**Background**

Homes with solar panels want to use the day's surplus in the evening and at night. Installers need a floor-standing, low voltage battery storage cabinet to stand in a utility room beside a separate inverter.

**Goals**

- Store at least 13 kWh.
- Feed an inverter that accepts 40 to 58 V DC and draws up to 225 A continuously, or 325 A for 5 s.
- Charge the inverter's input capacitors gently before connecting it fully. Disconnect on abnormal voltage, current or temperature, and clear a short circuit even if the electronics fail.
- Be carried in and put together by at most four people, with no more than 25 kg each, using hand tools. Whatever is joined on site must fit one way round only.
- Allow protective devices, switchgear and electronics to be serviced from the front. With the front open, a 12 mm test finger must reach no live power metal.
- Carry a second, identical battery on top.

**Constraints**

- At most 750 mm wide, 650 mm deep and 750 mm high, over everything that stands out.
- Stand level on a floor that is up to 8 mm out.
- Dry indoor room, 0 to 40 °C; IP20 to IEC 60529. No continuous noise. Gas from a failed cell must not leave by the front.
- The inverter's two power cables, up to 17 mm thick with M10 lugs, arrive from above. Data and earth cables may come from either side through M20 entries. Data runs over CAN on two RJ45 sockets, so that batteries can be chained. The building's earth lead ends in an M6 ring.
- 10,000 a year. The maker is a sheet-metal and battery-assembly shop with no press big enough for cabinet-sized panels.

## Design

**Sixteen cells, and where they can lie**

The inverter's window sets the cell count. I take lithium iron phosphate, which is heavier than nickel-based cells but runs away at a higher temperature. Its cells work from 2.5 to 3.6 V, so sixteen in series give 40 to 57.6 V. Seventeen would reach 61.2 V, outside the window. At 51.2 V nominal, 13 kWh needs 254 Ah. I choose a bought 300 Ah cell, 59 x 417 x 150 mm and 6.7 kg, which gives 15.36 kWh. Two parallel strings of 150 Ah cells would store the same, but with twice the cells to weld.

With 2 mm of foam between cells the pitch is 61 mm. Sixteen in a row take 976 mm, and the width limit is 750. Two rows of eight side by side take 834 mm of depth, and the limit is 650. So the cells go in two layers of eight.

The lifting limit points the same way. The battery weighs 164 kg by specification, and my tally of pieces comes nearer 172 kg. Shared by four people that is 41 to 43 kg each. Split into two modules of about 86 kg, each carrier has 21.5 kg, or 210 N on each of four grips. I therefore make two modules, each 650 x 575 x 312 mm, that stand on each other. The upper floor closes the lower module, and only the upper one has a lid.

**Holding eight cells that swell**

Aged cells may press with 0.3 MPa. Over 417 x 150 mm that is 18.8 kN. Two stainless bands, 40 x 0.8 mm, hold each stack with four runs of 32 mm2, so they see 147 MPa, against a yield strength of at least 205 MPa. The spot welds in each band's lap must carry 4.7 kN; their number has to be worked out before release. The end plates are extruded aluminium box beams, 38 mm thick; I estimate that they bow 0.9 mm.

The stack is then 568 mm long and is lowered between the side walls' top flanges, which are 588 mm apart. About 98 mm remains in front for terminals and control gear, and 49 mm behind for cables.

Bolted cell joints would need 32 sets of hardware and could loosen, so the links are aluminium, 50 x 3 mm, laser-welded to the poles. At 250 A, my design current, they carry 1.7 A/mm2. An arch in each link gives as the cells move. The end leads run from pole to bolted terminal and must yield sideways, so each is five loose leaves of 0.6 mm with a loop, welded solid only at its ends.

**One current path, opened in three places**

Current runs from P- through the shunt to the lower stack, its fuse, a cable to the upper stack's fuse, the upper stack, a return cable and the contactor to P+. I estimate 5 to 7 milliohms round the loop, so a short draws between 51.2 / 0.007 = 7.3 kA and, fully charged, 57.6 / 0.005 = 11.5 kA. The fuses are rated 350 A and break 20 kA. One fuse would clear a short at the terminals, but not one across the other stack alone, so each stack has its own. They also go in after the cables on site: until then the string is open and the installer handles only one stack's voltage at a time, 25.6 V nominal.

A 500 A contactor does the normal switching. A 22 ohm resistor first fills the inverter's capacitors, with 57.6 / 22 = 2.6 A at most. The two cables between the modules are 120 mm2 copper and the bars 30 x 5 mm tinned copper.

Shunt, contactor, resistor and board sit on one folded tray in the front of the lower module, so they come out forward together. Moulded PA6 covers enclose the bars and each stack terminal, with clear polycarbonate windows over the nuts. The covers stay on while the site's nuts and bolts are turned.

The inverter cables enter through the lid at the rear, cross the upper stack on a steel bridge, and drop through the upper floor to P- and P+.

**A housing folded from sheet**

No press takes a panel this size, so walls, floors, rear walls, lid and flaps are 1.5 mm DC01 steel, laser-cut, folded, welded where they join and powder-coated. Each side wall folds round into its own two corner posts, which saves four separate posts per module. Small repeated pieces are worth dies: there are 160,000 corner plates a year, and 140,000 cell links. Floor channels and top rails have one section along their length and are roll-formed. Grips and covers are moulded, with 1 degree of draft.

With a second battery on top, the feet carry 2 x 1,610 N by the specified mass, or about 800 N each. A 1.5 mm flange alone is thin for that, so a 3 mm plate is welded into each post end and leads the load into the post; the lower ones carry an M12 nut. The same nuts in the upper module take four locating pins. The front pins are 13.8 mm and the rear ones 10.8 mm, in holes 1 mm larger. Turned round, a 13.8 mm pin meets an 11.8 mm hole, so the module seats one way only. Two M6 screws behind the upper flap and four copper strips at the rear tie and bond the modules.

Friction and the rear strips alone would leave the front of a second battery free to lift, so it stands on the first as the upper module does on the lower. Both modules therefore have the same side walls, with pin holes and M6 nuts in the top. The second battery's feet are screwed out and four more pins take their place; these and four more strips with their screws are to come in each box. Its two M6 screws wait in the lower floor, with a nut each, and then go down into the first battery. On a single battery, rubber plugs close the two 14.8 mm front holes, which a 12.5 mm probe would enter.

For the front, a side-hung door would sweep 582 mm into the room. A flap that folds down about its lower edge reaches out only 243 mm. Its tails meet stop tabs at 90 degrees, and felt pads in the side gaps slow it. The lower flap, button included, stays 66 mm above the floor with the feet wound in.

**Heat and gas without a fan**

A fan is ruled out by the noise limit. I estimate 250 W lost in the cells at 250 A. A full discharge lasts 300 / 250 = 1.2 h, which is 1.08 MJ into 107 kg of cells at about 1 kJ/kg K: a rise of 10 K. The steel then gives this to the room. Each rear wall has 28 slots, 8 mm wide, for warm air and vent gas. The cells vent upward, through windows in the moulded carrier and its cover.

**Order of assembly**

Nuts and studs are pressed into bare sheets; the housings are welded, then coated with threads masked. Grommets, grips, the upper module's two hole plugs and the lower module's M6 screws and feet follow. Cells are stacked with foam and insulation, pressed and banded, then welded to their links and fitted with carrier, terminals and monitor board. Stacks are lowered in from above, and the control tray goes in front of the lower one. The upper module then takes its cable bridge and locating pins. On site the upper module is set on its pins, tied and bonded; cables, fuses, window covers, flaps and lid follow.

**Check against the brief**

- Energy: met, 15.36 kWh against 13.
- Voltage: met at rest, 40 to 57.6 V. At 325 A the path outside the cells takes up to an estimated 0.003 x 325 = 1 V, so the controller must cut off at no less than 41 / 16 = 2.56 V a cell.
- Current: met by rating. The fuse's warm surroundings lower its 350 A to an estimated 295 A, still above 225 A; 325 A for 5 s is 1.1 times that, which a fuse carries for far longer. The temperature rise is to be tested.
- Gentle charging and disconnection: provided, to be tested with the inverter. Short circuit: met by fuse rating, 20 kA against at most 11.5 kA.
- Lifting: met by my tally, 21.5 kg each on average. The upper module's stack lies 21 mm behind the middle, so the two rear carriers have about 23 kg. That is close to 25 kg, so both modules must be weighed before release. Hand tools: met, whatever is fitted on site is held by screws, nuts, plugs and cable ties. One way round: met for the two modules of one battery; missed for a second battery, whose thick and thin pins go in on site and have the same M12 thread: with the thick ones at the rear, it would seat turned round. The rear nuts, feet and pins must become M10, with holes to suit, so that no thick pin can go in at the rear. Missed also for the power cables, whose M10 lugs would also fit the wrong terminals and are told apart only by colour. Each lug of the two module cables must get a pin that enters a hole at its own terminals only, so that it cannot seat on P- or P+ either. Where the pin can sit has to be worked out: the 23 mm washers leave only 2.5 mm free at each side of the 28 mm lugs, and the series cable's lugs lie on round posts of 32 mm. The inverter's lugs are alike by the brief and can still be swapped. The controller is to keep the contactor open unless the output is close to the battery's voltage after precharge; will the buyer take this in place of a one-way fit?
- Front service: met for the main and control fuses, the switchgear and the main board; missed for the monitor boards and the small fuses on the cell links, which lie under the stack covers and are reached from above. The monitor boards must move to the front, where room has to be found. The small fuses protect the sense wires from the links on: may they stay there? The lid and bonding strips are screwed from behind, so they need room there at installation, and again before a stack can be lifted out.
- Test finger: to be tested. With one fuse out, both its studs stay live inside the cover, up to 57.6 V apart. The finger is tried with the covers on; for a fuse change, a label on each fuse cover calls for inverter and battery to be switched off first, and for insulated tools and gloves.
- Second battery: even if only two feet bear, 1,610 N on a post's 70 mm2 is 23 MPa, against DC01's yield strength of 140 MPa; a load test remains. Four pins, two M6 screws and the rear strips hold it in place, as they hold the upper module.
- Size: met, 665 x 586 mm over the feet and 674 mm high with the feet 10 mm out and the lid's grommets included, within 750 x 650 x 750 mm.
- Levelling: met, 10 mm against 8.
- Climate: 0 to 40 °C to be tested at full current. IP20: with the front pin holes plugged, the widest openings are the 11.8 mm rear ones in the top, against the 12.5 mm probe; met.
- Noise: met, only the contactor clicks. Gas: missed. The rear slots are its widest way out, but the gaps round the flaps are not sealed, so some leaves by the front. Each flap must get a seal all round, to be tested. How it runs past the pivots and screw tabs, and clears the flap's heel and cheeks as they swing, has to be worked out.
- Cables, data and earth: met, with 27 mm wide entries and clips for 17 mm power cables, M10 terminals, two RJ45 sockets, an M6 earth stud and a 20.2 mm entry in each side. With a second battery on top, the power cables have to come down through that battery's rear grommets, which is to be tested.
- Volume: the processes are chosen for 10,000 a year, but the shop's capacity isn't shown; the times for welding, coating and assembly have to be worked out.

Two estimates need a test on aged stacks: the 0.9 mm bow of the end plates, and a twist of about 2.3 N m on an end pole when its lead is shifted 1.5 mm.

The model that follows doesn't yet have the M10 threads at the rear corners, the pins on the lugs, the labels on the fuse covers, the monitor boards at the front, the second battery's extra pins and strips or the seals round the flaps. Its release waits for these, and for answers on the small fuses and the inverter's lugs.

design.py (build123d, millimetres) builds the pieces and their assembly, and ends with product, the parts list, where each made piece names the folder of its shop programs. Its other words: bodies: what moves as one, the first standing still; joins: how the copies of a body hold; joints: a tree, each at 0 in the pose drawn; stops: copies that meet at the end of a range; order: each copy with the way it comes from, and how far; show: about six seconds of the product at work; bends: pressed aside as the other moves; carries: the load of its use; yearly: how many are made in a year; spec: the ratings, loads, sizes and flows of such a product; tools: tool points with their payload; harnesses: wires and cables with their ends, holds and runs, cut to length. Part 1 of 4:

FILE: design.py
"""Low-voltage storage battery, 51.2 V, 15.36 kWh: two stacked steel modules of eight LFP cells each."""
import math
from types import SimpleNamespace

from build123d import *


# ---------------------------------------------------------------- housing (heights from a module's underside)
WIDTH, DEPTH, MODULE_H, FOOT_H = 650, 575, 312, 36
FRONT_Y = -DEPTH / 2
SHEET = 1.5
RELIEF = 4  # corner relief, from the outside of a fold
SEAM = 0.2  # welding gap at a folded corner
POST_W, SILL_H, RAIL_H, RAIL_TOP = 31, 21, 11, 10
POST_D, RAIL_LEDGE, SILL_RETURN, LAP = 18, 20, 10, 15  # returns and spot-welding flanges
OPENING = WIDTH - 2 * POST_W
REAR_Y, REAR_LIP = DEPTH / 2 - 6, 8  # the rear wall is recessed for its screw heads
REAR_SCREW_X, REAR_SCREW_EDGE = (-260, -90, 90, 260), 12
LIP_NOTCH = 3.2  # the rear wall's top lip is cut away behind each grommet, so that the lid slides back
GAS_SLOT, GAS_X, GAS_PITCH, GAS_SLOTS = 8, 196, 24, 7  # four groups of slots in a rear wall let heat and vent gas out
GAS_ROWS = {80: 50, 245: 70}  # height of the middle: length
FLOOR_WING = 524  # length of the floor's side flanges
CHANNEL_W, CHANNEL_L = 40, WIDTH - 10
CORNER_T, CORNER_R = 3, 2  # plates in the ends of the posts
LID_GAP, LID_FRONT_GAP = 2, 0.8
LID_SIDE, LID_REAR, LID_NOSE, LID_NOSE_PLAY, LID_NOSE_LEAD = 18, 22, 6, 0.9, 2
STRIP_W, STRIP_T, STRIP_R = 20, 1.2, 4  # bonding strip

# ---------------------------------------------------------------- flaps
FLAP_W, FLAP_H, FLAP_Z = 582, 275, 23.5
FLAP_T, FLAP_HEEL, FLAP_RIM, FLAP_SIDE, FLAP_WAIST = SHEET, 12, 24, 14, 18.5  # rims: lower, upper, and at the side's top and middle
FLAP_RELIEF = 3.5  # where a fold ends
FLAP_SCREW_X, FLAP_SCREW_Z, FLAP_SCREW_M = 281, 282, 5
FLAP_SCREW_L = 25
FLAP_HOLE, FLAP_SLEEVE_D, FLAP_SLEEVE_L = 6.5, 10, 15  # a sleeve bears the screw's pull between face and tab
SPRING_WIRE, SPRING_D, SPRING_COILS, SPRING_FREE = 1, 12.6, 5, 27  # round each sleeve; 13 N each throw the unscrewed flap 10 mm out
BRAKE_Z, TAB_W = 74, 16
TAB_T, TAB_REACH, TAB_LEG, TAB_TONGUE, TAB_BACK_W = 2, 22, 15, 6, 26  # the screw tabs lie in the side gaps and reach round the back of the flap's rim
BRAKE_L, BRAKE_FREE, BRAKE_R = 14, 4, 2  # felt as cut; the side gap squeezes it by a quarter
STOP_T, STOP_LEG, STOP_W, STOP_LAP = 3, 18, 24, 15  # the stop tabs reach out from inside the posts, below the side entries
STOP_BACK = POST_D + 2 * STOP_T
SCREW_TAB_Y = FRONT_Y + FLAP_T + FLAP_SLEEVE_L + TAB_T
PIVOT_BACK, PIVOT_UP, PIVOT_D, PIVOT_PLAY = 10, 22, 8, 0.5
TAIL, TAIL_ROOT, TAIL_TIP_R, TAIL_ROOT_R = 135, 107, 3, 30  # lengths from the pivot
PIVOT_Y, PIVOT_Z = FRONT_Y + PIVOT_BACK, FLAP_Z + PIVOT_UP
STOP_Z = PIVOT_Z + TAIL - STOP_LAP + STOP_W / 2
SIDE_GAP = (OPENING - FLAP_W) / 2
PIVOT_M, PIVOT_PITCH, PIVOT_THREAD, PIVOT_AF, PIVOT_HEAD = 5, 0.8, 9, 10, 3.5
PIVOT_END_PLAY, PIVOT_SPACER = 0.4, (8.4, 14, 2.5)  # the spacer's bore, outside and thickness
PIVOT_SHOULDER = SIDE_GAP + FLAP_T + PIVOT_END_PLAY
FLAP_SWING = 90
BUTTON_X, BUTTON_Z = -191, 268
BUTTON_BARREL, BUTTON_HEAD, BUTTON_HEAD_H, BUTTON_CAP, BUTTON_TRAVEL = 16, 18, 2, 12, 2.5
BUTTON_THREAD, BUTTON_DEPTH, BUTTON_TAB, BUTTON_PANEL = 15, 26, 7, 2
BUTTON_HOLE, BUTTON_CAP_SUNK, BUTTON_CAP_H, BUTTON_LIGHT, BUTTON_NUT_H = 16.2, 2.5, 2.8, 14.4, 3
BUTTON_TABS = [(-4, 0), (4, 0), (0, -4), (0, 4), (0, 0)]  # contact pair, white, blue, common

# ---------------------------------------------------------------- grips, cable entries, feet
GRIP_L, GRIP_H, GRIP_R, GRIP_Y, GRIP_Z = 120, 75, 5, 175, 125
GRIP_MOUTH, GRIP_MOUTH_R, GRIP_FACE, GASKET_T = (90, 50), 4, 2, 3
GRIP_EDGE_R, GRIP_FINGER_R = 1, 1.5
GASKET_FREE, GASKET_INSET = 4.5, 0.25  # the sponge as it is cut
GRIP_WALL, GRIP_LIP, GRIP_BOSS, GRIP_BOSS_HOLE, GRIP_BOSS_END = 1.8, 8, 6.4, 7.5, 5
GRIP_SCREWS = [(x, y) for x in (-55, 55) for y in (-29, 29)]
GRIP_CUT, GRIP_CUT_R = [side + 2 * GRIP_WALL + 0.5 for side in GRIP_MOUTH], 6
CUP_ROOM, CUP_RISE, CUP_DEPTH, CUP_WALL, CUP_R, CUP_FLOOR_R = (96, 72), 8, 27, 2, 6, 2  # finger room behind the lip
CUP_SEAT = SHEET - GRIP_BOSS_END
SIDE_ENTRY_Y, SIDE_ENTRY_Z = FRONT_Y + 30, 200
SIDE_ENTRY_D = 20.2  # gland hole M20
ENTRY_L, ENTRY_W, ENTRY_H, ENTRY_X, ENTRY_Y = 120, 42, 4, 95, 252
ENTRY_LIP, ENTRY_UNDER, ENTRY_SKIN = 5, 2, 1  # outer lip, the inner lip's setback, membrane
FOOT_X, FOOT_Y = WIDTH / 2 - POST_W / 2, 270
FOOT_D, FOOT_PAD, FOOT_RIM, FOOT_DISC, FOOT_NECK, FOOT_HEX, FOOT_AF = 46, 3, 8.5, 12, 4, 5, 16
FOOT_CROWN, FOOT_EDGE, FOOT_NECK_D = 16, 2, 14
FOOT_M, FOOT_PITCH = 12, 1.75
FOOT_THREAD, FOOT_RUN_OUT, FOOT_SPIGOT, FOOT_SPIGOT_L, FOOT_TIGHT = 38, 2, 10, 11, 0.1
PIN_D, PIN_L, PIN_THREAD, PIN_RELIEF, PIN_SLOT, CORNER_HOLE = 13.8, 18, 13, 9.8, (2, 2.5), 14.8  # the hole is that of a weld nut DIN 929 M12
KEY_D, KEY_HOLE = 10.8, 11.8  # the rear pins and their holes are smaller, so the upper module seats one way round only
TIE_SCREW_Y = -246  # two screws M6 behind the flap draw the modules together; the bonding strips tie the rear
TIE_SCREW_L, TIE_THREAD, TIE_HOLE, SLEEVE_D, SLEEVE_L = 30, 18, 7.5, 12, SILL_H - 2 * SHEET
TIE_SCREWS = [(x, TIE_SCREW_Y) for x in (-FOOT_X, FOOT_X)]
CORNERS = [(x, y) for x in (-FOOT_X, FOOT_X) for y in (-FOOT_Y, FOOT_Y)]

# ---------------------------------------------------------------- cell stack (about its middle, on the floor)
STACK_Y = 21
CELLS, CELL_T, CELL_L, CELL_H, CELL_R = 8, 59, 417, 150, 3
POLE_Y, POLE_D, POLE_H, POLE_COLLAR = 170, 22, 3, 30
VENT, VENT_DEPTH, FILLER_Y, FILLER_D = (52, 24), 1, 95, 8
PAD_FREE, PAD_T = 3, 2  # foam as cut, and as pressed in the stack
PAD_SINK = (PAD_FREE - PAD_T) / 2
PAD_L, PAD_W, END_PAD_W, PAD_Z = 400, 50, 140, (41, 111)
BOARD_T, FILM_T, CUT_R = 1, 0.5, 3  # epoxy board, polycarbonate film, and their corners
CELL_PITCH = CELL_T + PAD_T
CELL_X = [(k - (CELLS - 1) / 2) * CELL_PITCH for k in range(CELLS)]
CELL_TOP = BOARD_T + CELL_H
CELLS_END = CELL_X[-1] + CELL_T / 2
PLATE_X = CELLS_END + PAD_T + BOARD_T
PLATE_T = 38  # a plate bows 0.9 when aged cells swell with 0.3 MPa
PLATE_H, PLATE_L = CELL_TOP, 420  # longer than the cells, so that the bands pass clear of the films
PLATE_WALL, PLATE_FACE, PLATE_FOOT, PLATE_R, PLATE_REBATE = 2.5, 4, 5, 2, 10
PLATE_LINE = 10  # from the inner face to the line of all its screws
PLATE_RIB, PORT_Z, PORT_DEPTH = 12, (85.5, 144.5), 20  # a rib and the roof, tapped M6 at their ends
PLATE_ROOF = PLATE_H - PORT_Z[1] + PLATE_RIB / 2
CARRIER_SCREW_Y, LIFTING_Y, EYE_ROOM = 60, 110, 42  # an eye bolt M8 is 36 across
ROOF_TAPS = [(m, s * y) for m, y in ((5, CARRIER_SCREW_Y), (8, LIFTING_Y)) for s in (-1, 1)]  # for the carrier, and for eye bolts DIN 580 or stays
BAND_Z, BAND_W, BAND_T, BAND_R, GROOVE = (35, 115), 40, 0.8, 3, 1  # 147 MPa when aged cells swell with 0.3 MPa
BAND_L, BAND_SPAN = 2 * (PLATE_X + PLATE_T - GROOVE), PLATE_L + 1
BAND_LAP, BAND_JOGGLE = 80, 10  # length of the spot-welded lap, and the angle of the step up to it
BAND_RAMP = BAND_T / math.tan(math.radians(BAND_JOGGLE))
STACK_SCREW_Y, STACK_SCREW_L, STACK_SCREW_THREAD = 175, 160, 28  # over the outer floor channels, which carry the cells' ends
STACK_HOLE = 10  # ISO 273 coarse: the plates part by 1.2 here as the cells swell
STACK_SCREWS = [(s * (PLATE_X + PLATE_LINE), y) for s in (-1, 1) for y in (-STACK_SCREW_Y, STACK_SCREW_Y)]
LINK_W, LINK_T, LINK_END, LINK_HOLE, LINK_R = 50, 3, 20, 5, 5
LINK_ARCH, LINK_CROWN = 5, 8
LEAVES = ("End lead", "Lead leaf A", "Lead leaf B", "Lead leaf C", "Lead leaf D")  # of a laminated end lead, from the outer one inward
LEAF_T = LINK_T / len(LEAVES)
LEAD_LOOP, LEAD_LOOP_H = (16, 29), 14  # where its loop rises and falls, before the pole
LINKS = [((a + b) / 2, POLE_Y if k % 2 == 0 else -POLE_Y) for k, (a, b) in enumerate(zip(CELL_X, CELL_X[1:]))]
CARRIER_L, CARRIER_W, CARRIER_H, CARRIER_T, CARRIER_R, CARRIER_ROOT_R = 490, 416, 24, 2.5, 6, 0.8
CARRIER_EAR, CARRIER_FLOAT = 20, 2.5  # play each way along the stack, in the slots and round links and leads; the plates part by 1.8 at the ears
FLOATING_EARS, FIXED_EARS = ([(s * (PLATE_X + PLATE_LINE), y) for y in (-CARRIER_SCREW_Y, CARRIER_SCREW_Y)] for s in (-1, 1))
EAR_SLEEVE, EAR_WASHER, EAR_SLOT = (5.3, 8, 3), (5.3, 15, 1), 8.5  # bore, outside, height: the sleeve takes the screw's pull, and the ear slides under the washer
RIB_T, POCKET_H, POCKET_PLAY, POCKET_MOUTH = 1.8, 6, 1, 70
VENT_PLAY, VENT_CHANNEL, VENT_WALL_L, VENT_WALL_GAP, DATA_NOTCH = 2, 72, 225, 25, 14
COVER_T, COVER_SCREWS = 1, [(x, y) for x in (-220, 220) for y in (-80, 80)]
COVER_BOSS, COVER_BOSS_CORE, MONITOR_BOSS = (4, 3.2), (2.2, 1.8), (3.2, 3)  # radii at foot and top
COVER_SCREW_GRIP, BOSS_FLOOR = 10, 1.5
PCB_T, PCB_R, PCB_HOLE = 1.6, 2, 3.2
PEG_D, PEG_BACK, PEG_INSET, HEADER_PITCH = 3, 4.6, 2.15, 3  # locating pegs of Micro-Fit headers
MONITOR_AT, MONITOR, MONITOR_Z = (110, -78), (100, 60), 10
MONITOR_SCREWS = [(x, y) for x in (-45, 45) for y in (-25, 25)]
BRIDGE, BRIDGE_H, TIE_WAY, TIE_WAY_H = (9, 4), 4.5, (5, 10), 2.5  # moulded bridges for cable ties
STACK_TIES = {"trunk": (22, -78), "front right": (50, -128), "far right": (160, -128), "front left": (-80, -122), "far left": (-160, -122),
              "rear left": (-110, 118), "rear right": (110, 118)}
CROSSING_TIE = (0, 55)
TAP_OFF, TAP_TAB, TAP_TAB_T, TAP_FUSE = 18, (6, 22), 0.3, (3, 10, 3)  # a nickel tab beside its link's arch, and the fuse on it
TAP_FUSE_Y = POLE_Y - (TAP_TAB[1] - TAP_FUSE[1]) / 2
TAPS = [(CELL_X[0] + TAP_OFF, -POLE_Y), *((x + TAP_OFF, y) for x, y in LINKS), (CELL_X[-1] - TAP_OFF, -POLE_Y)]
NTC_W, NTC_L, NTC_H, NTC_Y = 6, 12, 3, -164
THERMISTORS = {0: CELL_X[0] - TAP_OFF, CELLS // 2: -TAP_OFF, CELLS: CELL_X[-1] + TAP_OFF}  # by tap: on both end leads and the middle link

# ---------------------------------------------------------------- stack terminals (seen from the front, about the end lead's post, +x toward its end plate)
BRACKET_T, SPACER_L, POST_WASHER = 3, 8, 2  # the washer under a lead's post brings the lead level with a lug's palm
INSULATOR_M, STUD_L, STUD_IN = 10, 35, 13
SHORT_POST = SimpleNamespace(h=35, d=32, belt=41, belt_h=12, tap=13.5)  # the belt is measured over its corners
TALL_POST = SimpleNamespace(h=50, d=40, belt=50, belt_h=20, tap=17.5)
TERMINAL_X, TERMINAL_Z = CELL_X[-1], SILL_H + sum(PORT_Z) / 2
STACK_FRONT, FILM_Y = STACK_Y - PLATE_L / 2, STACK_Y - CELL_L / 2 - FILM_T
BRACKET_Y = STACK_FRONT - SPACER_L - BRACKET_T
BRACKET_REACH = PLATE_X + PLATE_LINE - TERMINAL_X
BRACKET_SCREWS = [(BRACKET_REACH, SILL_H + z - TERMINAL_Z) for z in PORT_Z]
BRACKET_NOSE, BRACKET_H, BRACKET_FOOT, BRACKET_R = 18, 52, (18, 78), 3
POST_Y = BRACKET_Y - SHORT_POST.h
LEAD_Y, LEAD_R = POST_Y - POST_WASHER - LINK_T, 2.5  # an end lead's face, and the inside of its bends
LUG_T, LUG_W, LUG_HOLE, LUG_BARREL, LUG_BORE = 5, 28, 10.5, 20, 15.5
LUG_PALM, LUG_NECK, LUG_L, SHRINK_T, SHRINK_LAP = 14, 25, 50, 0.8, 5  # where palm, neck and barrel end, from the hole; the sleeve on the barrel
FUSE_L, FUSE_W, FUSE_BLADE, FUSE_PITCH, FUSE_HOLE, FUSE_BODY = 85, 25, 3, 61, 10.5, (27, 36, 18)  # strip fuse 61, on studs M10
SHROUD_X, SHROUD_FUSE_X, SHROUD_H, SHROUD_WALL, SHROUD_R = 31.5, -FUSE_PITCH - 26, 93, 2, 5
SHROUD_RIM, SHROUD_FRONT, SHROUD_PLAY = -SPACER_L - BRACKET_T, 62, 1  # from the bracket's face
AIR_SLOT, AIR_FLOOR, AIR_X = (3.2, 8), 15, range(-74, 23, 8)  # slots below and above the fuse, as they are at their floor; air rises through them
WINDOW_W, WAY_W, WAY_UNDER = 40, 30, 2  # opening for fuse and socket; way of a lug, and its floor below the palm
EAR_W, EAR_T, SHROUD_EARS, SHROUD_TAB = 14, 2.5, [(BRACKET_REACH, -10), (BRACKET_REACH, 10)], (-FUSE_PITCH, -55)
INSERT_D, INSERT_L, INSERT_HOLE_L, BOSS_D, BOSS_L = 5, 6, 8, 9, 10  # heat-set inserts M4
SHIELD_T, SHIELD_INSET, SHIELD_SCREW_Y = 1.5, 2.5, 31

# ---------------------------------------------------------------- BMS and cable ways (x and height, seen from the front)
CHASSIS_T, TRAY_Y = 2, -201
BAR_W, BAR_T, BAR_HOLE, BAR_TAP, BAR_PITCH, BAR_R = 30, 5, 11, 4, 50, 4  # bar end 30: hole 11, 15 from the end
BAR_Y = TRAY_Y - TALL_POST.h
LUG_Y = BAR_Y - BAR_T  # the plane of the bars' faces
SWITCH_Z = TERMINAL_Z - BAR_PITCH  # the row of shunt and contactor
SHUNT_L, SHUNT_W, SHUNT_T, SHUNT_PITCH, SHUNT_HOLE = 85, 25, 3, 60, 10.5
SENSE_PIN_D, SENSE_PIN_L, SENSE_PIN_PITCH = 2, 6, 10
B_MINUS_X, P_PLUS_X, B_PLUS_X = -145, -30, 90
P_MINUS_X, SHUNT_X, CONTACTOR_X = B_MINUS_X + SHUNT_PITCH, B_MINUS_X + SHUNT_PITCH / 2, (P_PLUS_X + B_PLUS_X) / 2
BMS_TERMINALS = (B_MINUS_X, P_MINUS_X, P_PLUS_X, B_PLUS_X)
BRAID_W, BRAID_T = 25, 6  # the minus link
CONTACT_PITCH, CONTACT_DEPTH, CONTACT_D, CONTACT_M = 38, 14, 18, 8
CONTACTOR_D, CONTACTOR_H, CONTACTOR_BARRIER, CONTACTOR_EARS, CONTACTOR_EAR_T = 64, 46, (3, 36, 60), [(-30, -25), (30, 25)], 6
CONTACT_REACH = CONTACTOR_X - CONTACT_PITCH / 2 - P_PLUS_X
ARM_TAP, RING_T = 24, 0.8  # the precharge has a screw of its own on the arm of P+, so that it shares no joint with the sense lead
BAR_TAPS = [*((x, SWITCH_Z + BAR_PITCH / 2) for x in (B_MINUS_X, P_PLUS_X, B_PLUS_X)), (P_PLUS_X + ARM_TAP, SWITCH_Z)]
GUARD_X, GUARD_Z, GUARD_FRONT, GUARD_WALL, KNOCK_OUT = (-174, 121), (50, 175), 76.5, 2.5, 1.2
WELLS, WELL_FOOT, WELL_SCREW, WELL_COVER = BMS_TERMINALS[1:], TALL_POST.h + BAR_T + 1.5, (20.5, 12), (52, -22, 37)  # a cover's width, foot and top
GATE_X, GATE_W = 55, 12  # where the control harness enters the guard
TRAY_X, TRAY_TOP, TRAY_FOOT, TRAY_R = (-178, 122), 296, 40, 4
TRAY_NOTCH, TRAY_WING, TRAY_BAND = (85, 177, 222), 230, (-213, 138, 48, 82)  # notch for the lower data cable; reach of the resistor's wing; band for the guard's ears
TRAY_ROOF, TRAY_LIP, TRAY_ARM = 34, 24, 268
LIP_DROP, TRAY_BOLT_OUT = 14, 18  # the lip's row of nuts below the roof; the foot's bolts before the face
LIP_Y, LIP_Z = TRAY_Y - TRAY_ROOF, TRAY_TOP - LIP_DROP
TRAY_BOLTS = [(x, TRAY_Y - TRAY_BOLT_OUT) for x in (-115, 100)]
TRAY_BOLT_HOLE = 8
DRIVER_HOLE = 11  # in the lip, before each stay's screw
STAY_W, STAY_END, STAY_SLOPE, STAY_Y = 18, 12, 45, STACK_Y - LIFTING_Y
STAY_SCREWS = [(s * (PLATE_X + PLATE_LINE), LIP_Z) for s in (-1, 1)]
RESISTOR_AT, RESISTOR, RESISTOR_SCREWS, RESISTOR_EAR_T = (185, 247), (50, 16, 16), [(-20, -11), (20, 11)], 2
CUT_OUT = (14, 14, 5)
BMS_AT, BMS_BOARD, BMS_STANDOFF = (-74, 232), (200, 76), 10
BMS_SCREWS = [(x, y) for x in (-95, 0, 95) for y in (-33, 33)]
BMS_PLUG_Y = {"control": -18, "lower data": 3, "upper data": 20, "button": -20}
JACK, JACK_PROUD, JACK_Y = (17.8, 15.3, 14), 1, {"IN": -1, "OUT": 18}  # data ports on the board's left edge
JACK_PEG_D, JACK_PEG_BACK, JACK_PEG_PITCH = 3.2, 7.65, 11.43
RJ45, RJ45_DEPTH, RJ45_Z = (11.7, 6.6), 13, 7.5  # plug of IEC 60603-7
HOOD_L, HOOD_FLOOR, HOOD_T, HOOD_BRIM, HOOD_EAR, HOOD_SCREW_X = 206, -42, 1.2, 14, 16, 90
HOOD_SCREWS = [(x, HOOD_FLOOR - 8) for x in (-85, 85)]
HOOD_EARS = [(s * HOOD_SCREW_X, LIP_Z - BMS_AT[1]) for s in (-1, 1)]
GUARD_SCREWS = [(GUARD_X[0] - 8, 70), (GUARD_X[1] + 8, 70)]  # its upper ears lie under the board cover's screws
TAG_SCREWS = [(RESISTOR_AT[0] + u, RESISTOR_AT[1] + v) for u, v in RESISTOR_SCREWS]
PANEL_AT, PANEL, PANEL_SCREWS = (CONTACTOR_X, 142), (64, 42, 2), [(-11, -14), (11, -14), (0, 14)]  # it holds the control fuses just behind the guard's front
PILLAR_M, PILLAR_L, PILLAR_AF, PILLAR_DEPTH = 4, 60, 7, 10
HOLDER_PITCH, HOLDER_SEAT, HOLDER_HOLE, HOLDER_WAY = 22, PILLAR_L + PANEL[2], 12.3, 17  # holes in the panel, and in the guard
HOLDER_M, HOLDER_THREAD, HOLDER_NUT = 12, 10, (14, 2)
HOLDER_FLANGE, HOLDER_CAP, HOLDER_BODY, HOLDER_SLOT = (15, 3), (13, 17), (11, 26), (9, 1.2, 1.5)  # diameter and length; the cap's screwdriver slot
HOLDER_TAG, HOLDER_SIDE_TAG = (2.8, 0.5, 7), 4.5  # the end tag is fed from the bar, so the contact next to the cap is dead with the fuse out
CONTROL_FUSES = {name: (PANEL_AT[0] + k * HOLDER_PITCH, PANEL_AT[1]) for k, name in enumerate(("Sense fuse", "Precharge fuse", "Supply fuse"), -1)}
MOUNT, MOUNT_H = 19, 4.5  # adhesive cable tie mount
LEVEL_TIES = {"high": ((P_MINUS_X + P_PLUS_X) / 2, 161), "wing": (115, RESISTOR_AT[1])}
UPRIGHT_TIES = {"gate": (GATE_X, 187), "low": (SHUNT_X, SWITCH_Z + BAR_PITCH / 2), "button": (-201, 66)}
FLAP_TIES = (80, 205)
LIP_TIES = {"data": (64, LIP_Z), "site": (-215, LIP_Z)}  # the second is for the installer's network and earth cables
EARTH_AT, EARTH_M = (-260, -235), 6
BOND_M, BOND_X, BOND_Y, BOND_Z = 5, -225, -210, 76  # studs on floor and flap for the flap's earth lead
CLIP_D, CLIP_SCREW, CLIP_T, CLIP_LINER = 17, 16, 0.8, 1.5
CLIP_R = CLIP_D / 2 + CLIP_LINER + CLIP_T
RISERS = (TERMINAL_X - FUSE_PITCH, B_PLUS_X, P_PLUS_X, P_MINUS_X)  # series cable, return cable and the two inverter cables
RISER_SCREWS = [(x + CLIP_SCREW, LIP_Z) for x in RISERS]
POWER_HOLES, POWER_HOLE_D = [(x, -241) for x in RISERS], 40  # behind the sweep of the flap's heel
DATA_HOLE, DATA_HOLE_D, DATA_TIE = (50, -244), 20, (70, 96)
SPAN_X, SPAN_W, SPAN_T, SPAN_Z, SPAN_LEG, SPAN_FOOT, SPAN_RIM = (P_MINUS_X + P_PLUS_X) / 2, 84, 1.2, 240, -199, 17, 12  # bridge for the inverter cables
SPAN_SCREWS = [(SPAN_X + x, SPAN_LEG - 10) for x in (-14, 14)]
SPAN_CLIPS = [(x, y, s) for x, s in ((P_MINUS_X, 1), (P_PLUS_X, -1)) for y in (-170, 170)]  # place, and the side of the screw
SPAN_CLIP_SCREWS = [(x + s * CLIP_SCREW, y) for x, y, s in SPAN_CLIPS]
LEG_CLIP = (SPAN_X + 28, 36)  # the series cable's clip on the bridge's leg
TONGUE_X, TONGUE_W, TONGUE_OUT, TONGUE_SLOT = (SPAN_X - 24, SPAN_X + 24), 14, 4, (15.5, 1.8)  # its rear end lies in two slots of the rear wall

CLINCH = {3: (4.2, 6.3, 1.5), 4: (5.4, 7.9, 2), 5: (6.4, 8.7, 2), 6: (8.7, 11, 4)}  # hole, body, height
COARSE = {4: 0.7, 5: 0.8, 6: 1, 8: 1.25, 10: 1.5, 12: 1.75}  # thread pitches
CLEAR = {3: 3.4, 4: 4.5, 5: 5.5, 6: 6.6, 8: 9, 10: 11}
LOOSE = {4: 5, 5: 6}  # screw holes that take up the scatter of bends and mouldings
WASHER = {10: (10.5, 20, 2)}  # ISO 7089
SERRATED = {4: (4.3, 8, 0.5), 5: (5.3, 10, 0.6)}  # DIN 6798 A, pressed flat
CONICAL = {6: (6.4, 14, 1.5), 8: (8.4, 18, 2), 10: (10.5, 23, 2.5)}  # DIN 6796, pressed flat
WELD_NUT, WELD_NUT_HOLE = {8: (14, 6.5), 12: (19, 10)}, 10.5  # DIN 929, and the hole of its size M8
WELD_STUD_L, WELD_STUD_FLANGE, WELD_STUD_H = 10, 6.5, 1  # ISO 13918 PT M5
PILOT = 2.3  # for tapping screws 2.9
DRAFT, SHUT_OFF, ROOT_R, LEAD_IN, TAP_ROOM = 1, 3, 0.6, 0.5, 4

ON = (Align.CENTER, Align.CENTER, Align.MIN)
UNDER = (Align.CENTER, Align.CENTER, Align.MAX)
UP, DOWN, FORE, AFT, LEFT, RIGHT = (0, 0, 1), (0, 0, -1), (0, -1, 0), (0, 1, 0), (-1, 0, 0), (1, 0, 0)


# ================================================================ sketch helpers
def folded(plane, points, t, radii=None):
    """Section of sheet with bends of those radii, or of t. The points lie on one face; the metal is to their left."""
    path = [Vector(*p) for p in points]
    ways = [(b - a).normalized() for a, b in zip(path, path[1:])]
    lefts = [Vector(-w.Y, w.X) * t for w in ways]
    other = [p + n for p, n in zip(path, [lefts[0], *((a + b) / (1 + a.dot(b) / t**2) for a, b in zip(lefts, lefts[1:])), lefts[-1]])]
    with BuildSketch(plane) as section:
        Polygon(*path, *other[::-1], align=None)
        for k, r in enumerate(radii or [t] * (len(path) - 2), 1):
            outer, inner = (path[k], other[k]) if ways[k - 1].cross(ways[k]).Z > 0 else (other[k], path[k])
            fillet(section.vertices().sort_by_distance(outer)[0], r + t)
            fillet(section.vertices().sort_by_distance(inner)[0], r)
    return section.sketch


def patch(plane, u0, u1, v0, v1):
    """A rectangle between its edges."""
    with BuildSketch(plane) as sketch:
        with Locations(((u0 + u1) / 2, (v0 + v1) / 2)):
            Rectangle(abs(u1 - u0), abs(v1 - v0))
    return sketch.sketch


def holes(plane, points, d):
    with BuildSketch(plane) as sketch:
        with Locations(*points):
            Circle(d / 2)
    return sketch.sketch


def entries(plane):
    """The two oblong cable entries by the rear wall."""
    with BuildSketch(plane) as sketch:
        with Locations((-ENTRY_X, ENTRY_Y), (ENTRY_X, ENTRY_Y)):
            SlotOverall(ENTRY_L - 2 * ENTRY_LIP, ENTRY_W - 2 * ENTRY_LIP)
    return sketch.sketch


def about(centre, points):
    return [(centre[0] + x, centre[1] + y) for x, y in points]


def flat_piece(length, width, t, r, points=(), d=0):
    """A plain cut sheet with round corners and one size of holes."""
    with BuildPart() as sheet:
        with BuildSketch():
            RectangleRounded(length, width, r)
        extrude(amount=t)
        if points:
            extrude(holes(Plane.XY, points, d), t, mode=Mode.SUBTRACT)
    return sheet.part


# ================================================================ housing
def side_wall(right):
    """Wall with both corner posts folded on. Its outside lies on x = 0."""
    h, y = MODULE_H, DEPTH / 2
    with BuildPart() as wall:
        posts = [(POST_W, y - POST_D), (POST_W, y), (0, y), (0, -y), (POST_W, -y), (POST_W, POST_D - y)]
        extrude(folded(Plane.XY.offset(SHEET + SEAM), posts, SHEET), h - 2 * (SHEET + SEAM))
        for z in (0, h - RELIEF):
            extrude(patch(Plane.XY.offset(z), 0, RELIEF, -y, y), RELIEF, mode=Mode.SUBTRACT)
        extrude(folded(Plane.XZ, [(POST_W, h), (0, h), (0, 0), (POST_W, 0)], SHEET), y - RELIEF, both=True)
        for z in (0, h - SHEET):  # the flanges run on over the posts
            extrude(patch(Plane.XY.offset(z), RELIEF, POST_W, -y, y), SHEET)
        with BuildSketch(Plane.YZ):
            with Locations((-GRIP_Y, GRIP_Z), (GRIP_Y, GRIP_Z)):
                RectangleRounded(*GRIP_CUT, GRIP_CUT_R)
                with Locations(*GRIP_SCREWS):
                    Circle(GRIP_BOSS_HOLE / 2)
            with Locations((SIDE_ENTRY_Y, SIDE_ENTRY_Z)):
                Circle(SIDE_ENTRY_D / 2)
        extrude(amount=SHEET, mode=Mode.SUBTRACT)
        extrude(holes(Plane.YZ.offset(POST_W), [(PIVOT_Y, PIVOT_Z)], CLEAR[PIVOT_M]), -SHEET, mode=Mode.SUBTRACT)
        extrude(holes(Plane.XY, [(POST_W / 2, -FOOT_Y), (POST_W / 2, FOOT_Y)], CORNER_HOLE), SHEET, mode=Mode.SUBTRACT)
        top = h - SHEET  # it takes the pins and tie screws of whatever stands on it
        for z, v, d in ((top, -FOOT_Y, CORNER_HOLE), (top, FOOT_Y, KEY_HOLE), (top, TIE_SCREW_Y, CLINCH[6][0]), (0, TIE_SCREW_Y, TIE_HOLE)):
            extrude(holes(Plane.XY.offset(z), [(POST_W / 2, v)], d), SHEET, mode=Mode.SUBTRACT)
        if right:  # the right side mirrors the left
            mirror(about=Plane.YZ, mode=Mode.REPLACE)
    return wall.part


def make_left_wall():
    return side_wall(right=False)


def make_right_wall():
    return side_wall(right=True)


def make_corner_plate():
    """Welded into a post's end, it leads the load of foot or pin into the post, which lies toward +x and +y"""
    x, y = POST_W / 2 - SHEET, DEPTH / 2 - SHEET - FOOT_Y
    with BuildPart() as plate:
        extrude(patch(Plane.XY, SHEET - x, x, -y, y), CORNER_T / 2, both=True)
        fillet(plate.edges().filter_by(Axis.Z), CORNER_R)
        Hole(CORNER_HOLE / 2)
    return plate.part


def floor_pan(own_holes):
    """Raised floor, folded down in front as the sill and up against the three walls."""
    x, rear = WIDTH / 2 - SHEET, REAR_Y - SHEET
    top = Plane.XY.offset(SILL_H)
    with BuildPart() as floor:
        sill = [(0, SILL_H), (FRONT_Y, SILL_H), (FRONT_Y, 0), (FRONT_Y + SILL_RETURN, 0)]
        extrude(folded(Plane.YZ, sill, SHEET), OPENING / 2, both=True)
        back = [(0, SILL_H - SHEET), (rear, SILL_H - SHEET), (rear, SILL_H + LAP)]
        extrude(folded(Plane.YZ, back, SHEET), OPENING / 2 - RELIEF, both=True)
        wings = [(-x, SILL_H + LAP), (-x, SILL_H - SHEET), (x, SILL_H - SHEET), (x, SILL_H + LAP)]
        extrude(folded(Plane.XZ, wings, SHEET), FLOOR_WING / 2, both=True)
        extrude(entries(top), -SHEET, mode=Mode.SUBTRACT)
        for points, d in [(about((0, STACK_Y), STACK_SCREWS), WELD_NUT_HOLE), ([(BOND_X, BOND_Y)], BOND_M), *own_holes]:
            extrude(holes(top, points, d), -SHEET, mode=Mode.SUBTRACT)
    return floor.part


def make_lower_floor():
    return floor_pan([(TRAY_BOLTS, CLINCH[6][0]), ([EARTH_AT], EARTH_M), (TIE_SCREWS, TIE_HOLE)])


def make_upper_floor():
    return floor_pan([(POWER_HOLES, POWER_HOLE_D), ([DATA_HOLE], DATA_HOLE_D), (TIE_SCREWS, TIE_HOLE), (SPAN_SCREWS, CLINCH[5][0])])


def make_floor_channel():
    """Hat section under the floor; its ends lie on the walls' bottom flanges"""
    y, z = CHANNEL_W / 2, SILL_H - 3 * SHEET
    with BuildPart() as channel:
        hat = [(-y - LAP, z), (-y, z), (-y, 0), (y, 0), (y, z), (y + LAP, z)]
        extrude(folded(Plane.YZ, hat, SHEET), CHANNEL_L / 2, both=True)
    return channel.part


def make_rear_wall():
    """Shallow pan between the rear posts. Its outside lies on y = 0"""
    x, h = OPENING / 2, MODULE_H - SHEET
    with BuildPart() as wall:
        extrude(folded(Plane.XY.offset(RELIEF), [(x, -LAP), (x, 0), (-x, 0), (-x, -LAP)], SHEET), h - 2 * RELIEF)
        extrude(folded(Plane.YZ, [(-REAR_LIP, 0), (0, 0), (0, h), (-REAR_LIP, h)], SHEET), x - RELIEF, both=True)
        nuts = [(u, z) for u in REAR_SCREW_X for z in (REAR_SCREW_EDGE, MODULE_H - REAR_SCREW_EDGE)]
        extrude(holes(Plane.XZ, nuts, CLINCH[5][0]), SHEET, mode=Mode.SUBTRACT)
        for u in (-ENTRY_X, ENTRY_X):
            extrude(patch(Plane.XZ, u - ENTRY_L / 2, u + ENTRY_L / 2, h - LIP_NOTCH, h), REAR_LIP, mode=Mode.SUBTRACT)
        with BuildSketch(Plane.XZ):
            for z, length in GAS_ROWS.items():
                with Locations((-GAS_X, z), (GAS_X, z)), GridLocations(GAS_PITCH, 0, GAS_SLOTS, 1):
                    SlotOverall(length, GAS_SLOT, rotation=90)
            with Locations(*[(u, SPAN_Z - SPAN_T + TONGUE_SLOT[1] / 2) for u in TONGUE_X]):
                Rectangle(*TONGUE_SLOT)
        extrude(amount=SHEET, mode=Mode.SUBTRACT)
    return wall.part


def make_top_rail():
    """Channel between the front posts; its lower leg is the lid's ledge."""
    with BuildPart() as rail:
        extrude(folded(Plane.YZ, [(RAIL_TOP, 0), (0, 0), (0, -RAIL_H), (RAIL_LEDGE, -RAIL_H)], SHEET), OPENING / 2, both=True)
    return rail.part


def flap_tab(reach, leg, width, t):
    """Angle whose leg is welded to a post's return."""
    with BuildPart() as tab:
        extrude(folded(Plane.XY, [(0, leg), (0, 0), (reach, 0)], t), width / 2, both=True)
        fillet(tab.edges().filter_by(Axis.Y).group_by(Axis.X)[-1] + tab.edges().filter_by(Axis.X).group_by(Axis.Y)[-1], t)
    return tab.part


def make_screw_tab():
    """Only the tongue on its leg shows in the side gap."""
    with BuildPart() as tab:
        add(flap_tab(TAB_REACH, TAB_LEG - TAB_TONGUE, TAB_BACK_W, TAB_T))
        extrude(patch(Plane.YZ, TAB_LEG - TAB_TONGUE, TAB_LEG, -TAB_W / 2, TAB_W / 2), TAB_T)
        fillet(tab.edges().filter_by(Axis.X).group_by(Axis.Y)[-1], TAB_T)
        extrude(holes(Plane.XZ, [(OPENING / 2 - FLAP_SCREW_X, 0)], CLINCH[5][0]), -TAB_T, mode=Mode.SUBTRACT)
    return tab.part


def make_stop_tab():
    return flap_tab(STOP_LEG, STOP_LEG, STOP_W, STOP_T)


def make_brake_pad():
    """Felt in a side gap. It rubs on the flap's cheek all through the swing, and slows a flap that is let go"""
    return flat_piece(BRAKE_L, TAB_W, BRAKE_FREE, BRAKE_R)


def make_lid():
    """Its top lies on z = 0. Two noses slide into the top rail, and the rear flange is screwed on."""
    x, front, rear, ledge = OPENING / 2 - LID_GAP, FRONT_Y + RAIL_TOP + LID_FRONT_GAP, REAR_Y + SHEET, SHEET - RAIL_H
    with BuildPart() as lid:
        extrude(folded(Plane.YZ, [(rear, -LID_REAR), (rear, 0), (front, 0), (front, ledge)], SHEET), x - RELIEF, both=True)
        end = REAR_Y - REAR_LIP - LID_NOSE - LID_GAP
        sides = folded(Plane.XZ.offset(-end), [(x, -LID_SIDE), (x, 0), (-x, 0), (-x, -LID_SIDE)], SHEET)
        extrude(sides, end - front - RELIEF)
        for side in (Plane.YZ.offset(-x), Plane.YZ.offset(x - SHEET)):  # notch for ledge and flap, and nose
            extrude(patch(side, front, FRONT_Y + FLAP_RIM + LID_GAP, -LID_SIDE, ledge), SHEET, mode=Mode.SUBTRACT)
            with BuildSketch(side):
                tip, top = front - LID_NOSE, -SHEET - LID_NOSE_PLAY
                Polygon((tip, ledge), (front + RELIEF, ledge), (front + RELIEF, -RELIEF), (front, -RELIEF),
                        (front, top), (tip + LID_NOSE_LEAD, top), (tip, top - LID_NOSE_LEAD), align=None)
            extrude(amount=SHEET)
        extrude(entries(Plane.XY), -SHEET, mode=Mode.SUBTRACT)
        screws = holes(Plane.XZ.offset(-rear), [(u, -REAR_SCREW_EDGE) for u in REAR_SCREW_X], LOOSE[5])
        extrude(screws, SHEET, mode=Mode.SUBTRACT)
    return lid.part


def flap(button):
    """Front panel, face on y = 0, lower edge on z = 0. Its side rims widen into cheeks, whose tails meet the stop tabs when it lies open."""
    x, t = FLAP_W / 2, FLAP_T
    rim_top, tail_top = FLAP_H - t - SEAM, PIVOT_UP + PIVOT_BACK - STOP_BACK
    with BuildPart() as panel:
        extrude(folded(Plane.YZ, [(FLAP_RIM, FLAP_H), (0, FLAP_H), (0, 0), (FLAP_HEEL, 0)], t), x - FLAP_RELIEF, both=True)
        extrude(folded(Plane.XY.offset(FLAP_RELIEF), [(-x, FLAP_SIDE), (-x, 0), (x, 0), (x, FLAP_SIDE)], t), FLAP_H - 2 * FLAP_RELIEF)
        extrude(patch(Plane.XY.offset(FLAP_H), -x, x, FLAP_RELIEF, FLAP_RIM), -t)  # the upper rim runs on over the side rims, and is welded to them
        with BuildSketch(Plane.YZ.offset(-x), Plane.YZ.offset(x - t)) as tail:
            Polygon((PIVOT_BACK, FLAP_RELIEF), (PIVOT_BACK + TAIL, 0), (PIVOT_BACK + TAIL, tail_top), (PIVOT_BACK + TAIL_ROOT, tail_top),
                    (FLAP_WAIST, PIVOT_UP + TAIL_ROOT), (FLAP_SIDE, rim_top), (FLAP_RELIEF, rim_top), (FLAP_RELIEF, FLAP_RELIEF), align=None)
            fillet(tail.vertices().filter_by_position(Axis.X, FLAP_SIDE, PIVOT_BACK + TAIL_ROOT).sort_by(Axis.Y)[:2], TAIL_ROOT_R)
            fillet(tail.vertices().group_by(Axis.X)[-1], TAIL_TIP_R)
        extrude(amount=t)
        extrude(holes(Plane.YZ, [(PIVOT_BACK, PIVOT_UP)], PIVOT_D + PIVOT_PLAY), x, both=True, mode=Mode.SUBTRACT)
        screws = [(s * FLAP_SCREW_X, FLAP_SCREW_Z - FLAP_Z) for s in (-1, 1)]
        extrude(holes(Plane.XZ, screws, FLAP_HOLE), -t, mode=Mode.SUBTRACT)
        if button:
            extrude(holes(Plane.XZ, [(BUTTON_X, BUTTON_Z - FLAP_Z)], BUTTON_HOLE), -t, mode=Mode.SUBTRACT)
    return panel.part


def make_lower_flap():
    return flap(button=True)


def make_upper_flap():
    return flap(button=False)


def make_flap_spring():
    """Coil spring, as it sits between the flap and its screw tab."""
    return make_ring(SPRING_D - 2 * SPRING_WIRE, SPRING_D, FLAP_SLEEVE_L)


def rolled_blank(m, pitch):
    """Radius of the plain shank that a thread is rolled on."""
    return round(m - 0.65 * pitch, 2) / 2


def make_pivot_screw():
    """Shoulder screw M5; the shoulder seats on z = 0"""
    with BuildPart() as screw:
        with Locations((0, 0, -PIVOT_THREAD)):
            Cylinder(PIVOT_M / 2, PIVOT_THREAD - PIVOT_PITCH, align=ON)
        chamfer(screw.edges().sort_by(Axis.Z)[0], 0.5)
        Cylinder(rolled_blank(PIVOT_M, PIVOT_PITCH), PIVOT_PITCH, align=UNDER)
        Cylinder(PIVOT_D / 2, PIVOT_SHOULDER, align=ON)
        with BuildSketch(Plane.XY.offset(PIVOT_SHOULDER)):
            RegularPolygon(PIVOT_AF / 2, 6, major_radius=False)
        extrude(amount=PIVOT_HEAD)
    return screw.part


def make_bonding_strip():
    return flat_piece(STRIP_W, 2 * REAR_SCREW_EDGE + STRIP_W, STRIP_T, STRIP_R, [(0, -REAR_SCREW_EDGE), (0, REAR_SCREW_EDGE)], LOOSE[5])


def pin_nose(d):
    """Half section of a pin below its shoulder. A thin nose starts under the collar that fills the upper module's hole."""
    collar = [(d / 2, -SHEET - CORNER_T + LEAD_IN), (PIN_D / 2, -SHEET - CORNER_T + LEAD_IN)] if d < PIN_D else []
    return [(0, -PIN_L), (d / 2 - 2.5, -PIN_L), (d / 2, 6 - PIN_L), *collar, (PIN_D / 2, 0)]


def stem_blank(shoulder, length):
    """Half section of the pointed shank that a thread M12 is rolled on."""
    blank, tip = rolled_blank(FOOT_M, FOOT_PITCH), shoulder + length
    return [(blank, shoulder), (blank, tip - 0.6), (blank - 0.6, tip), (0, tip)]


def stem_thread(shoulder, length, neck):
    """Half section of a thread M12, which a plain neck of that radius parts from its shoulder."""
    m, start, tip = FOOT_M / 2, shoulder + FOOT_RUN_OUT, shoulder + length
    return [(neck, shoulder), (neck, start), (m, start), (m, tip - 1.2), (m - 1.2, tip), (0, tip)]


def corner_pin(d):
    """Screws into a corner nut of the upper module, shoulder on z = 0"""
    with BuildPart() as pin:
        with BuildSketch(Plane.XZ):
            Polygon(*pin_nose(d), *stem_thread(0, PIN_THREAD, PIN_RELIEF / 2), align=None)
        revolve(axis=Axis.Z)
        with Locations((0, 0, -PIN_L)):
            Box(PIN_D, *PIN_SLOT, align=ON, mode=Mode.SUBTRACT)  # screwdriver slot
    return pin.part


def make_alignment_pin():
    return corner_pin(PIN_D)


def make_key_pin():
    return corner_pin(KEY_D)


# ================================================================ grips, grommets, feet
def grip_pilots():
    with BuildPart() as pilots:
        with Locations(*[(x, y, -GRIP_BOSS_END) for x, y in GRIP_SCREWS]):
            Cylinder(PILOT / 2, GRIP_BOSS_END + GASKET_T + 0.5, align=ON)
    return pilots.part


def make_grip_frame():
    """Face of a pocket grip; the wall's outside is z = 0. Its collar bears the load in the wall's cut-out."""
    w, h = GRIP_MOUTH
    with BuildPart() as frame:
        with BuildSketch(Plane.XY.offset(GASKET_T)):
            RectangleRounded(GRIP_L, GRIP_H, GRIP_R)
        extrude(amount=GRIP_FACE)
        fillet(frame.edges().group_by(Axis.Z)[-1], GRIP_EDGE_R)
        with BuildSketch(Plane.XY.offset(GASKET_T)):
            RectangleRounded(w + 2 * GRIP_WALL, h + 2 * GRIP_WALL, GRIP_MOUTH_R + GRIP_WALL)
        extrude(amount=-GASKET_T - GRIP_LIP, taper=DRAFT)
        fillet(frame.faces().filter_by(Plane.XY).sort_by(Axis.Z)[1].inner_wires()[0].edges(), ROOT_R)
        with BuildSketch(Plane.XY.offset(GASKET_T + GRIP_FACE)):
            RectangleRounded(w, h, GRIP_MOUTH_R)
        extrude(amount=-GRIP_FACE - GASKET_T - GRIP_LIP, taper=DRAFT, mode=Mode.SUBTRACT)
        fillet(frame.faces().sort_by(Axis.Z)[-1].inner_wires()[0].edges(), GRIP_FINGER_R)
        with Locations(*[(x, y, -GRIP_BOSS_END) for x, y in GRIP_SCREWS]):
            Cone(GRIP_BOSS / 2 - 0.15, GRIP_BOSS / 2, GRIP_BOSS_END + GASKET_T, align=ON)
        add(grip_pilots(), mode=Mode.SUBTRACT)
    return frame.part


def make_grip_gasket():
    """EPDM sponge, squeezed until the frame's bosses seat on the cup."""
    with BuildPart() as gasket:
        with BuildSketch():
            RectangleRounded(GRIP_L - 2 * GASKET_INSET, GRIP_H - 2 * GASKET_INSET, GRIP_R)
            RectangleRounded(*(side + 2 * ROOT_R for side in GRIP_CUT), GRIP_CUT_R, mode=Mode.SUBTRACT)
            with Locations(*GRIP_SCREWS):
                Circle(GRIP_BOSS / 2, mode=Mode.SUBTRACT)
        extrude(amount=GASKET_FREE / 2, both=True)
    return gasket.part


def make_grip_cup():
    """Closes the pocket inside the wall; its rim lies on z = 0."""
    w, h = CUP_ROOM
    seat = Plane.XY.offset(CUP_SEAT)
    with BuildPart() as cup:
        with BuildSketch(seat) as waist:
            with Locations((0, CUP_RISE)):
                RectangleRounded(w + 2 * CUP_WALL, h + 2 * CUP_WALL, CUP_R + CUP_WALL)
        extrude(amount=-CUP_DEPTH - CUP_SEAT, taper=DRAFT)
        fillet(cup.edges().group_by(Axis.Z)[0], CUP_FLOOR_R + CUP_WALL)
        extrude(waist.sketch, -CUP_SEAT, taper=DRAFT)
        with BuildSketch(seat):
            RectangleRounded(GRIP_L, GRIP_H, GRIP_R)
            with Locations(*GRIP_SCREWS):
                Circle(CLEAR[3] / 2, mode=Mode.SUBTRACT)
        extrude(amount=-CUP_WALL)
        fillet(cup.edges().filter_by_position(Axis.Z, CUP_SEAT - CUP_WALL, CUP_SEAT).filter_by(Axis.Y)
               .filter_by(lambda edge: abs(edge.center().X) < GRIP_L / 2 - 1), ROOT_R)
        with BuildPart(mode=Mode.SUBTRACT) as room:
            with BuildSketch():
                with Locations((0, CUP_RISE)):
                    RectangleRounded(w, h, CUP_R)
            extrude(amount=CUP_WALL - CUP_DEPTH, taper=DRAFT)
            fillet(room.edges().group_by(Axis.Z)[0], CUP_FLOOR_R)
    return cup.part


def make_oblong_grommet():
    """The sheet's outside is z = 0. Its skin is pierced for the inverter cables."""
    with BuildPart() as grommet:
        with BuildSketch():
            SlotOverall(ENTRY_L, ENTRY_W)
        extrude(amount=ENTRY_H)
        with BuildSketch():
            SlotOverall(ENTRY_L - 2 * ENTRY_LIP, ENTRY_W - 2 * ENTRY_LIP)
        extrude(amount=-SHEET)
        with BuildSketch(Plane.XY.offset(-SHEET)):
            SlotOverall(ENTRY_L - 2 * ENTRY_UNDER, ENTRY_W - 2 * ENTRY_UNDER)
        extrude(amount=SHEET - ENTRY_H)
        with BuildSketch() as bore:
            SlotOverall(ENTRY_L - 3 * ENTRY_LIP, ENTRY_W - 3 * ENTRY_LIP)
        extrude(amount=ENTRY_H, both=True, mode=Mode.SUBTRACT)
        fillet(grommet.edges().group_by(Axis.Z)[-1], ENTRY_H / 2)
        extrude(bore.sketch, -ENTRY_SKIN)
    return grommet.part


def make_round_grommet(hole, bore, outside, skin=0):
    with BuildPart() as grommet:
        Cylinder(outside / 2, 2, align=ON)
        fillet(grommet.edges().sort_by(Axis.Z)[-1], 1.2)
        with Locations((0, 0, -SHEET)):
            Cone(hole / 2 - 0.5, hole / 2 + 1.5, 2, align=UNDER)  # tapered inner lip
        Cylinder(hole / 2, SHEET, align=UNDER)
        with Locations((0, 0, 2 - skin)):
            Cylinder(bore / 2, 4 + SHEET, align=UNDER, mode=Mode.SUBTRACT)
    return grommet.part

def make_hole_plug():
    """Closes a front pin's hole in the top until a second battery needs it. Its head lies on z = 0"""
    r, grip = CORNER_HOLE / 2, SHEET + CORNER_T
    with BuildPart() as plug:
        Cylinder(r + 2, 2, align=ON)
        fillet(plug.edges().sort_by(Axis.Z)[-1], 1.2)
        with Locations((0, 0, -grip)):
            Cone(r - 0.5, r + 0.8, 2, align=UNDER)  # tapered inner lip
        Cylinder(r, grip, align=UNDER)
        Cylinder(r - 3, grip + 2, align=UNDER, mode=Mode.SUBTRACT)  # hollow, so that the lip gives
    return plug.part


def make_foot_disc():
    r, bore = FOOT_D / 2, FOOT_SPIGOT / 2
    with BuildPart() as disc:
        with BuildSketch(Plane.XZ) as section:
            Polygon((bore, 0), (r, 0), (r, FOOT_RIM), (FOOT_CROWN / 2, FOOT_DISC), (bore, FOOT_DISC), align=None)
            fillet(section.vertices().sort_by_distance((r, FOOT_RIM))[0], FOOT_EDGE)
            chamfer(section.vertices().sort_by_distance((bore, FOOT_DISC))[0], LEAD_IN)
        revolve(axis=Axis.Z)
    return disc.part


def stem_spigot():
    r = (FOOT_SPIGOT + FOOT_TIGHT) / 2
    return [(0, -FOOT_SPIGOT_L), (r - LEAD_IN, -FOOT_SPIGOT_L), (r, 1 - FOOT_SPIGOT_L), (r, 0), (FOOT_NECK_D / 2, 0)]


def make_foot_stem():
    """Its shoulder lies on the disc at z = 0; the spigot is knurled and 0.1 tight."""
    hex_top = FOOT_NECK + FOOT_HEX
    with BuildPart() as stem:
        with BuildSketch(Plane.XZ):
            Polygon(*stem_spigot(), (FOOT_NECK_D / 2, hex_top), *stem_thread(hex_top, FOOT_THREAD, rolled_blank(FOOT_M, FOOT_PITCH)), align=None)
        revolve(axis=Axis.Z)
        with BuildSketch(Plane.XY.offset(FOOT_NECK)):
            RegularPolygon(FOOT_AF / 2, 6, major_radius=False)
        extrude(amount=FOOT_HEX)
    return stem.part


def make_foot_pad():
    with BuildPart() as pad:
        Cylinder(FOOT_D / 2 - 1, FOOT_PAD, align=ON)
    return pad.part


# ================================================================ cell stack
def make_cell():
    """The plus pole lies toward +y, beside the sealed filling hole."""
    with BuildPart() as cell:
        with BuildSketch():
            RectangleRounded(CELL_T, CELL_L, CELL_R)
        extrude(amount=CELL_H)
        with BuildSketch(Plane.XY.offset(CELL_H)):
            SlotOverall(*VENT, rotation=90)  # burst vent
            with Locations((0, FILLER_Y)):
                Circle(FILLER_D / 2)
        extrude(amount=-VENT_DEPTH, mode=Mode.SUBTRACT)
        with Locations((0, -POLE_Y, CELL_H), (0, POLE_Y, CELL_H)):
            Cylinder(POLE_COLLAR / 2, POLE_H / 2, align=ON)
            Cylinder(POLE_D / 2, POLE_H, align=ON)
    return cell.part


def make_cell_pad():
    return flat_piece(PAD_L, PAD_W, PAD_FREE, CUT_R)


def make_end_pad():
    return flat_piece(PAD_L, END_PAD_W, PAD_FREE, CUT_R)


def make_base_insulator():
    return flat_piece(2 * PLATE_X - 1, PLATE_L, BOARD_T, CUT_R)


def make_end_insulator():
    return flat_piece(CELL_L, CELL_H, BOARD_T, CUT_R)


def make_side_insulator():
    return flat_piece(2 * PLATE_X - 1, CELL_H, FILM_T, CUT_R)


def end_plate_section():
    """Box beam of four chambers: a web behind each band's groove, and one on the tapped rib; x = 0 faces the cells."""
    with BuildSketch() as chambers:
        add(patch(Plane.XY, PLATE_WALL, PLATE_T - PLATE_FACE, PLATE_FOOT, PLATE_H - PLATE_ROOF))
        with Locations(*[(PLATE_T / 2, z) for z in (*BAND_Z, PORT_Z[0])]):
            Rectangle(PLATE_T, PLATE_WALL, mode=Mode.SUBTRACT)
        with Locations((PLATE_LINE, PORT_Z[0])):
            Rectangle(2 * (PLATE_LINE - PLATE_WALL), PLATE_RIB, mode=Mode.SUBTRACT)
        fillet(chambers.vertices(), PLATE_R)
    with BuildSketch() as section:
        Rectangle(PLATE_T, PLATE_H, align=Align.MIN)
        add(chambers.sketch, mode=Mode.SUBTRACT)
        with Locations(*[(PLATE_T, z) for z in BAND_Z]):
            Rectangle(2 * GROOVE, BAND_W + 1, mode=Mode.SUBTRACT)
    return section.sketch
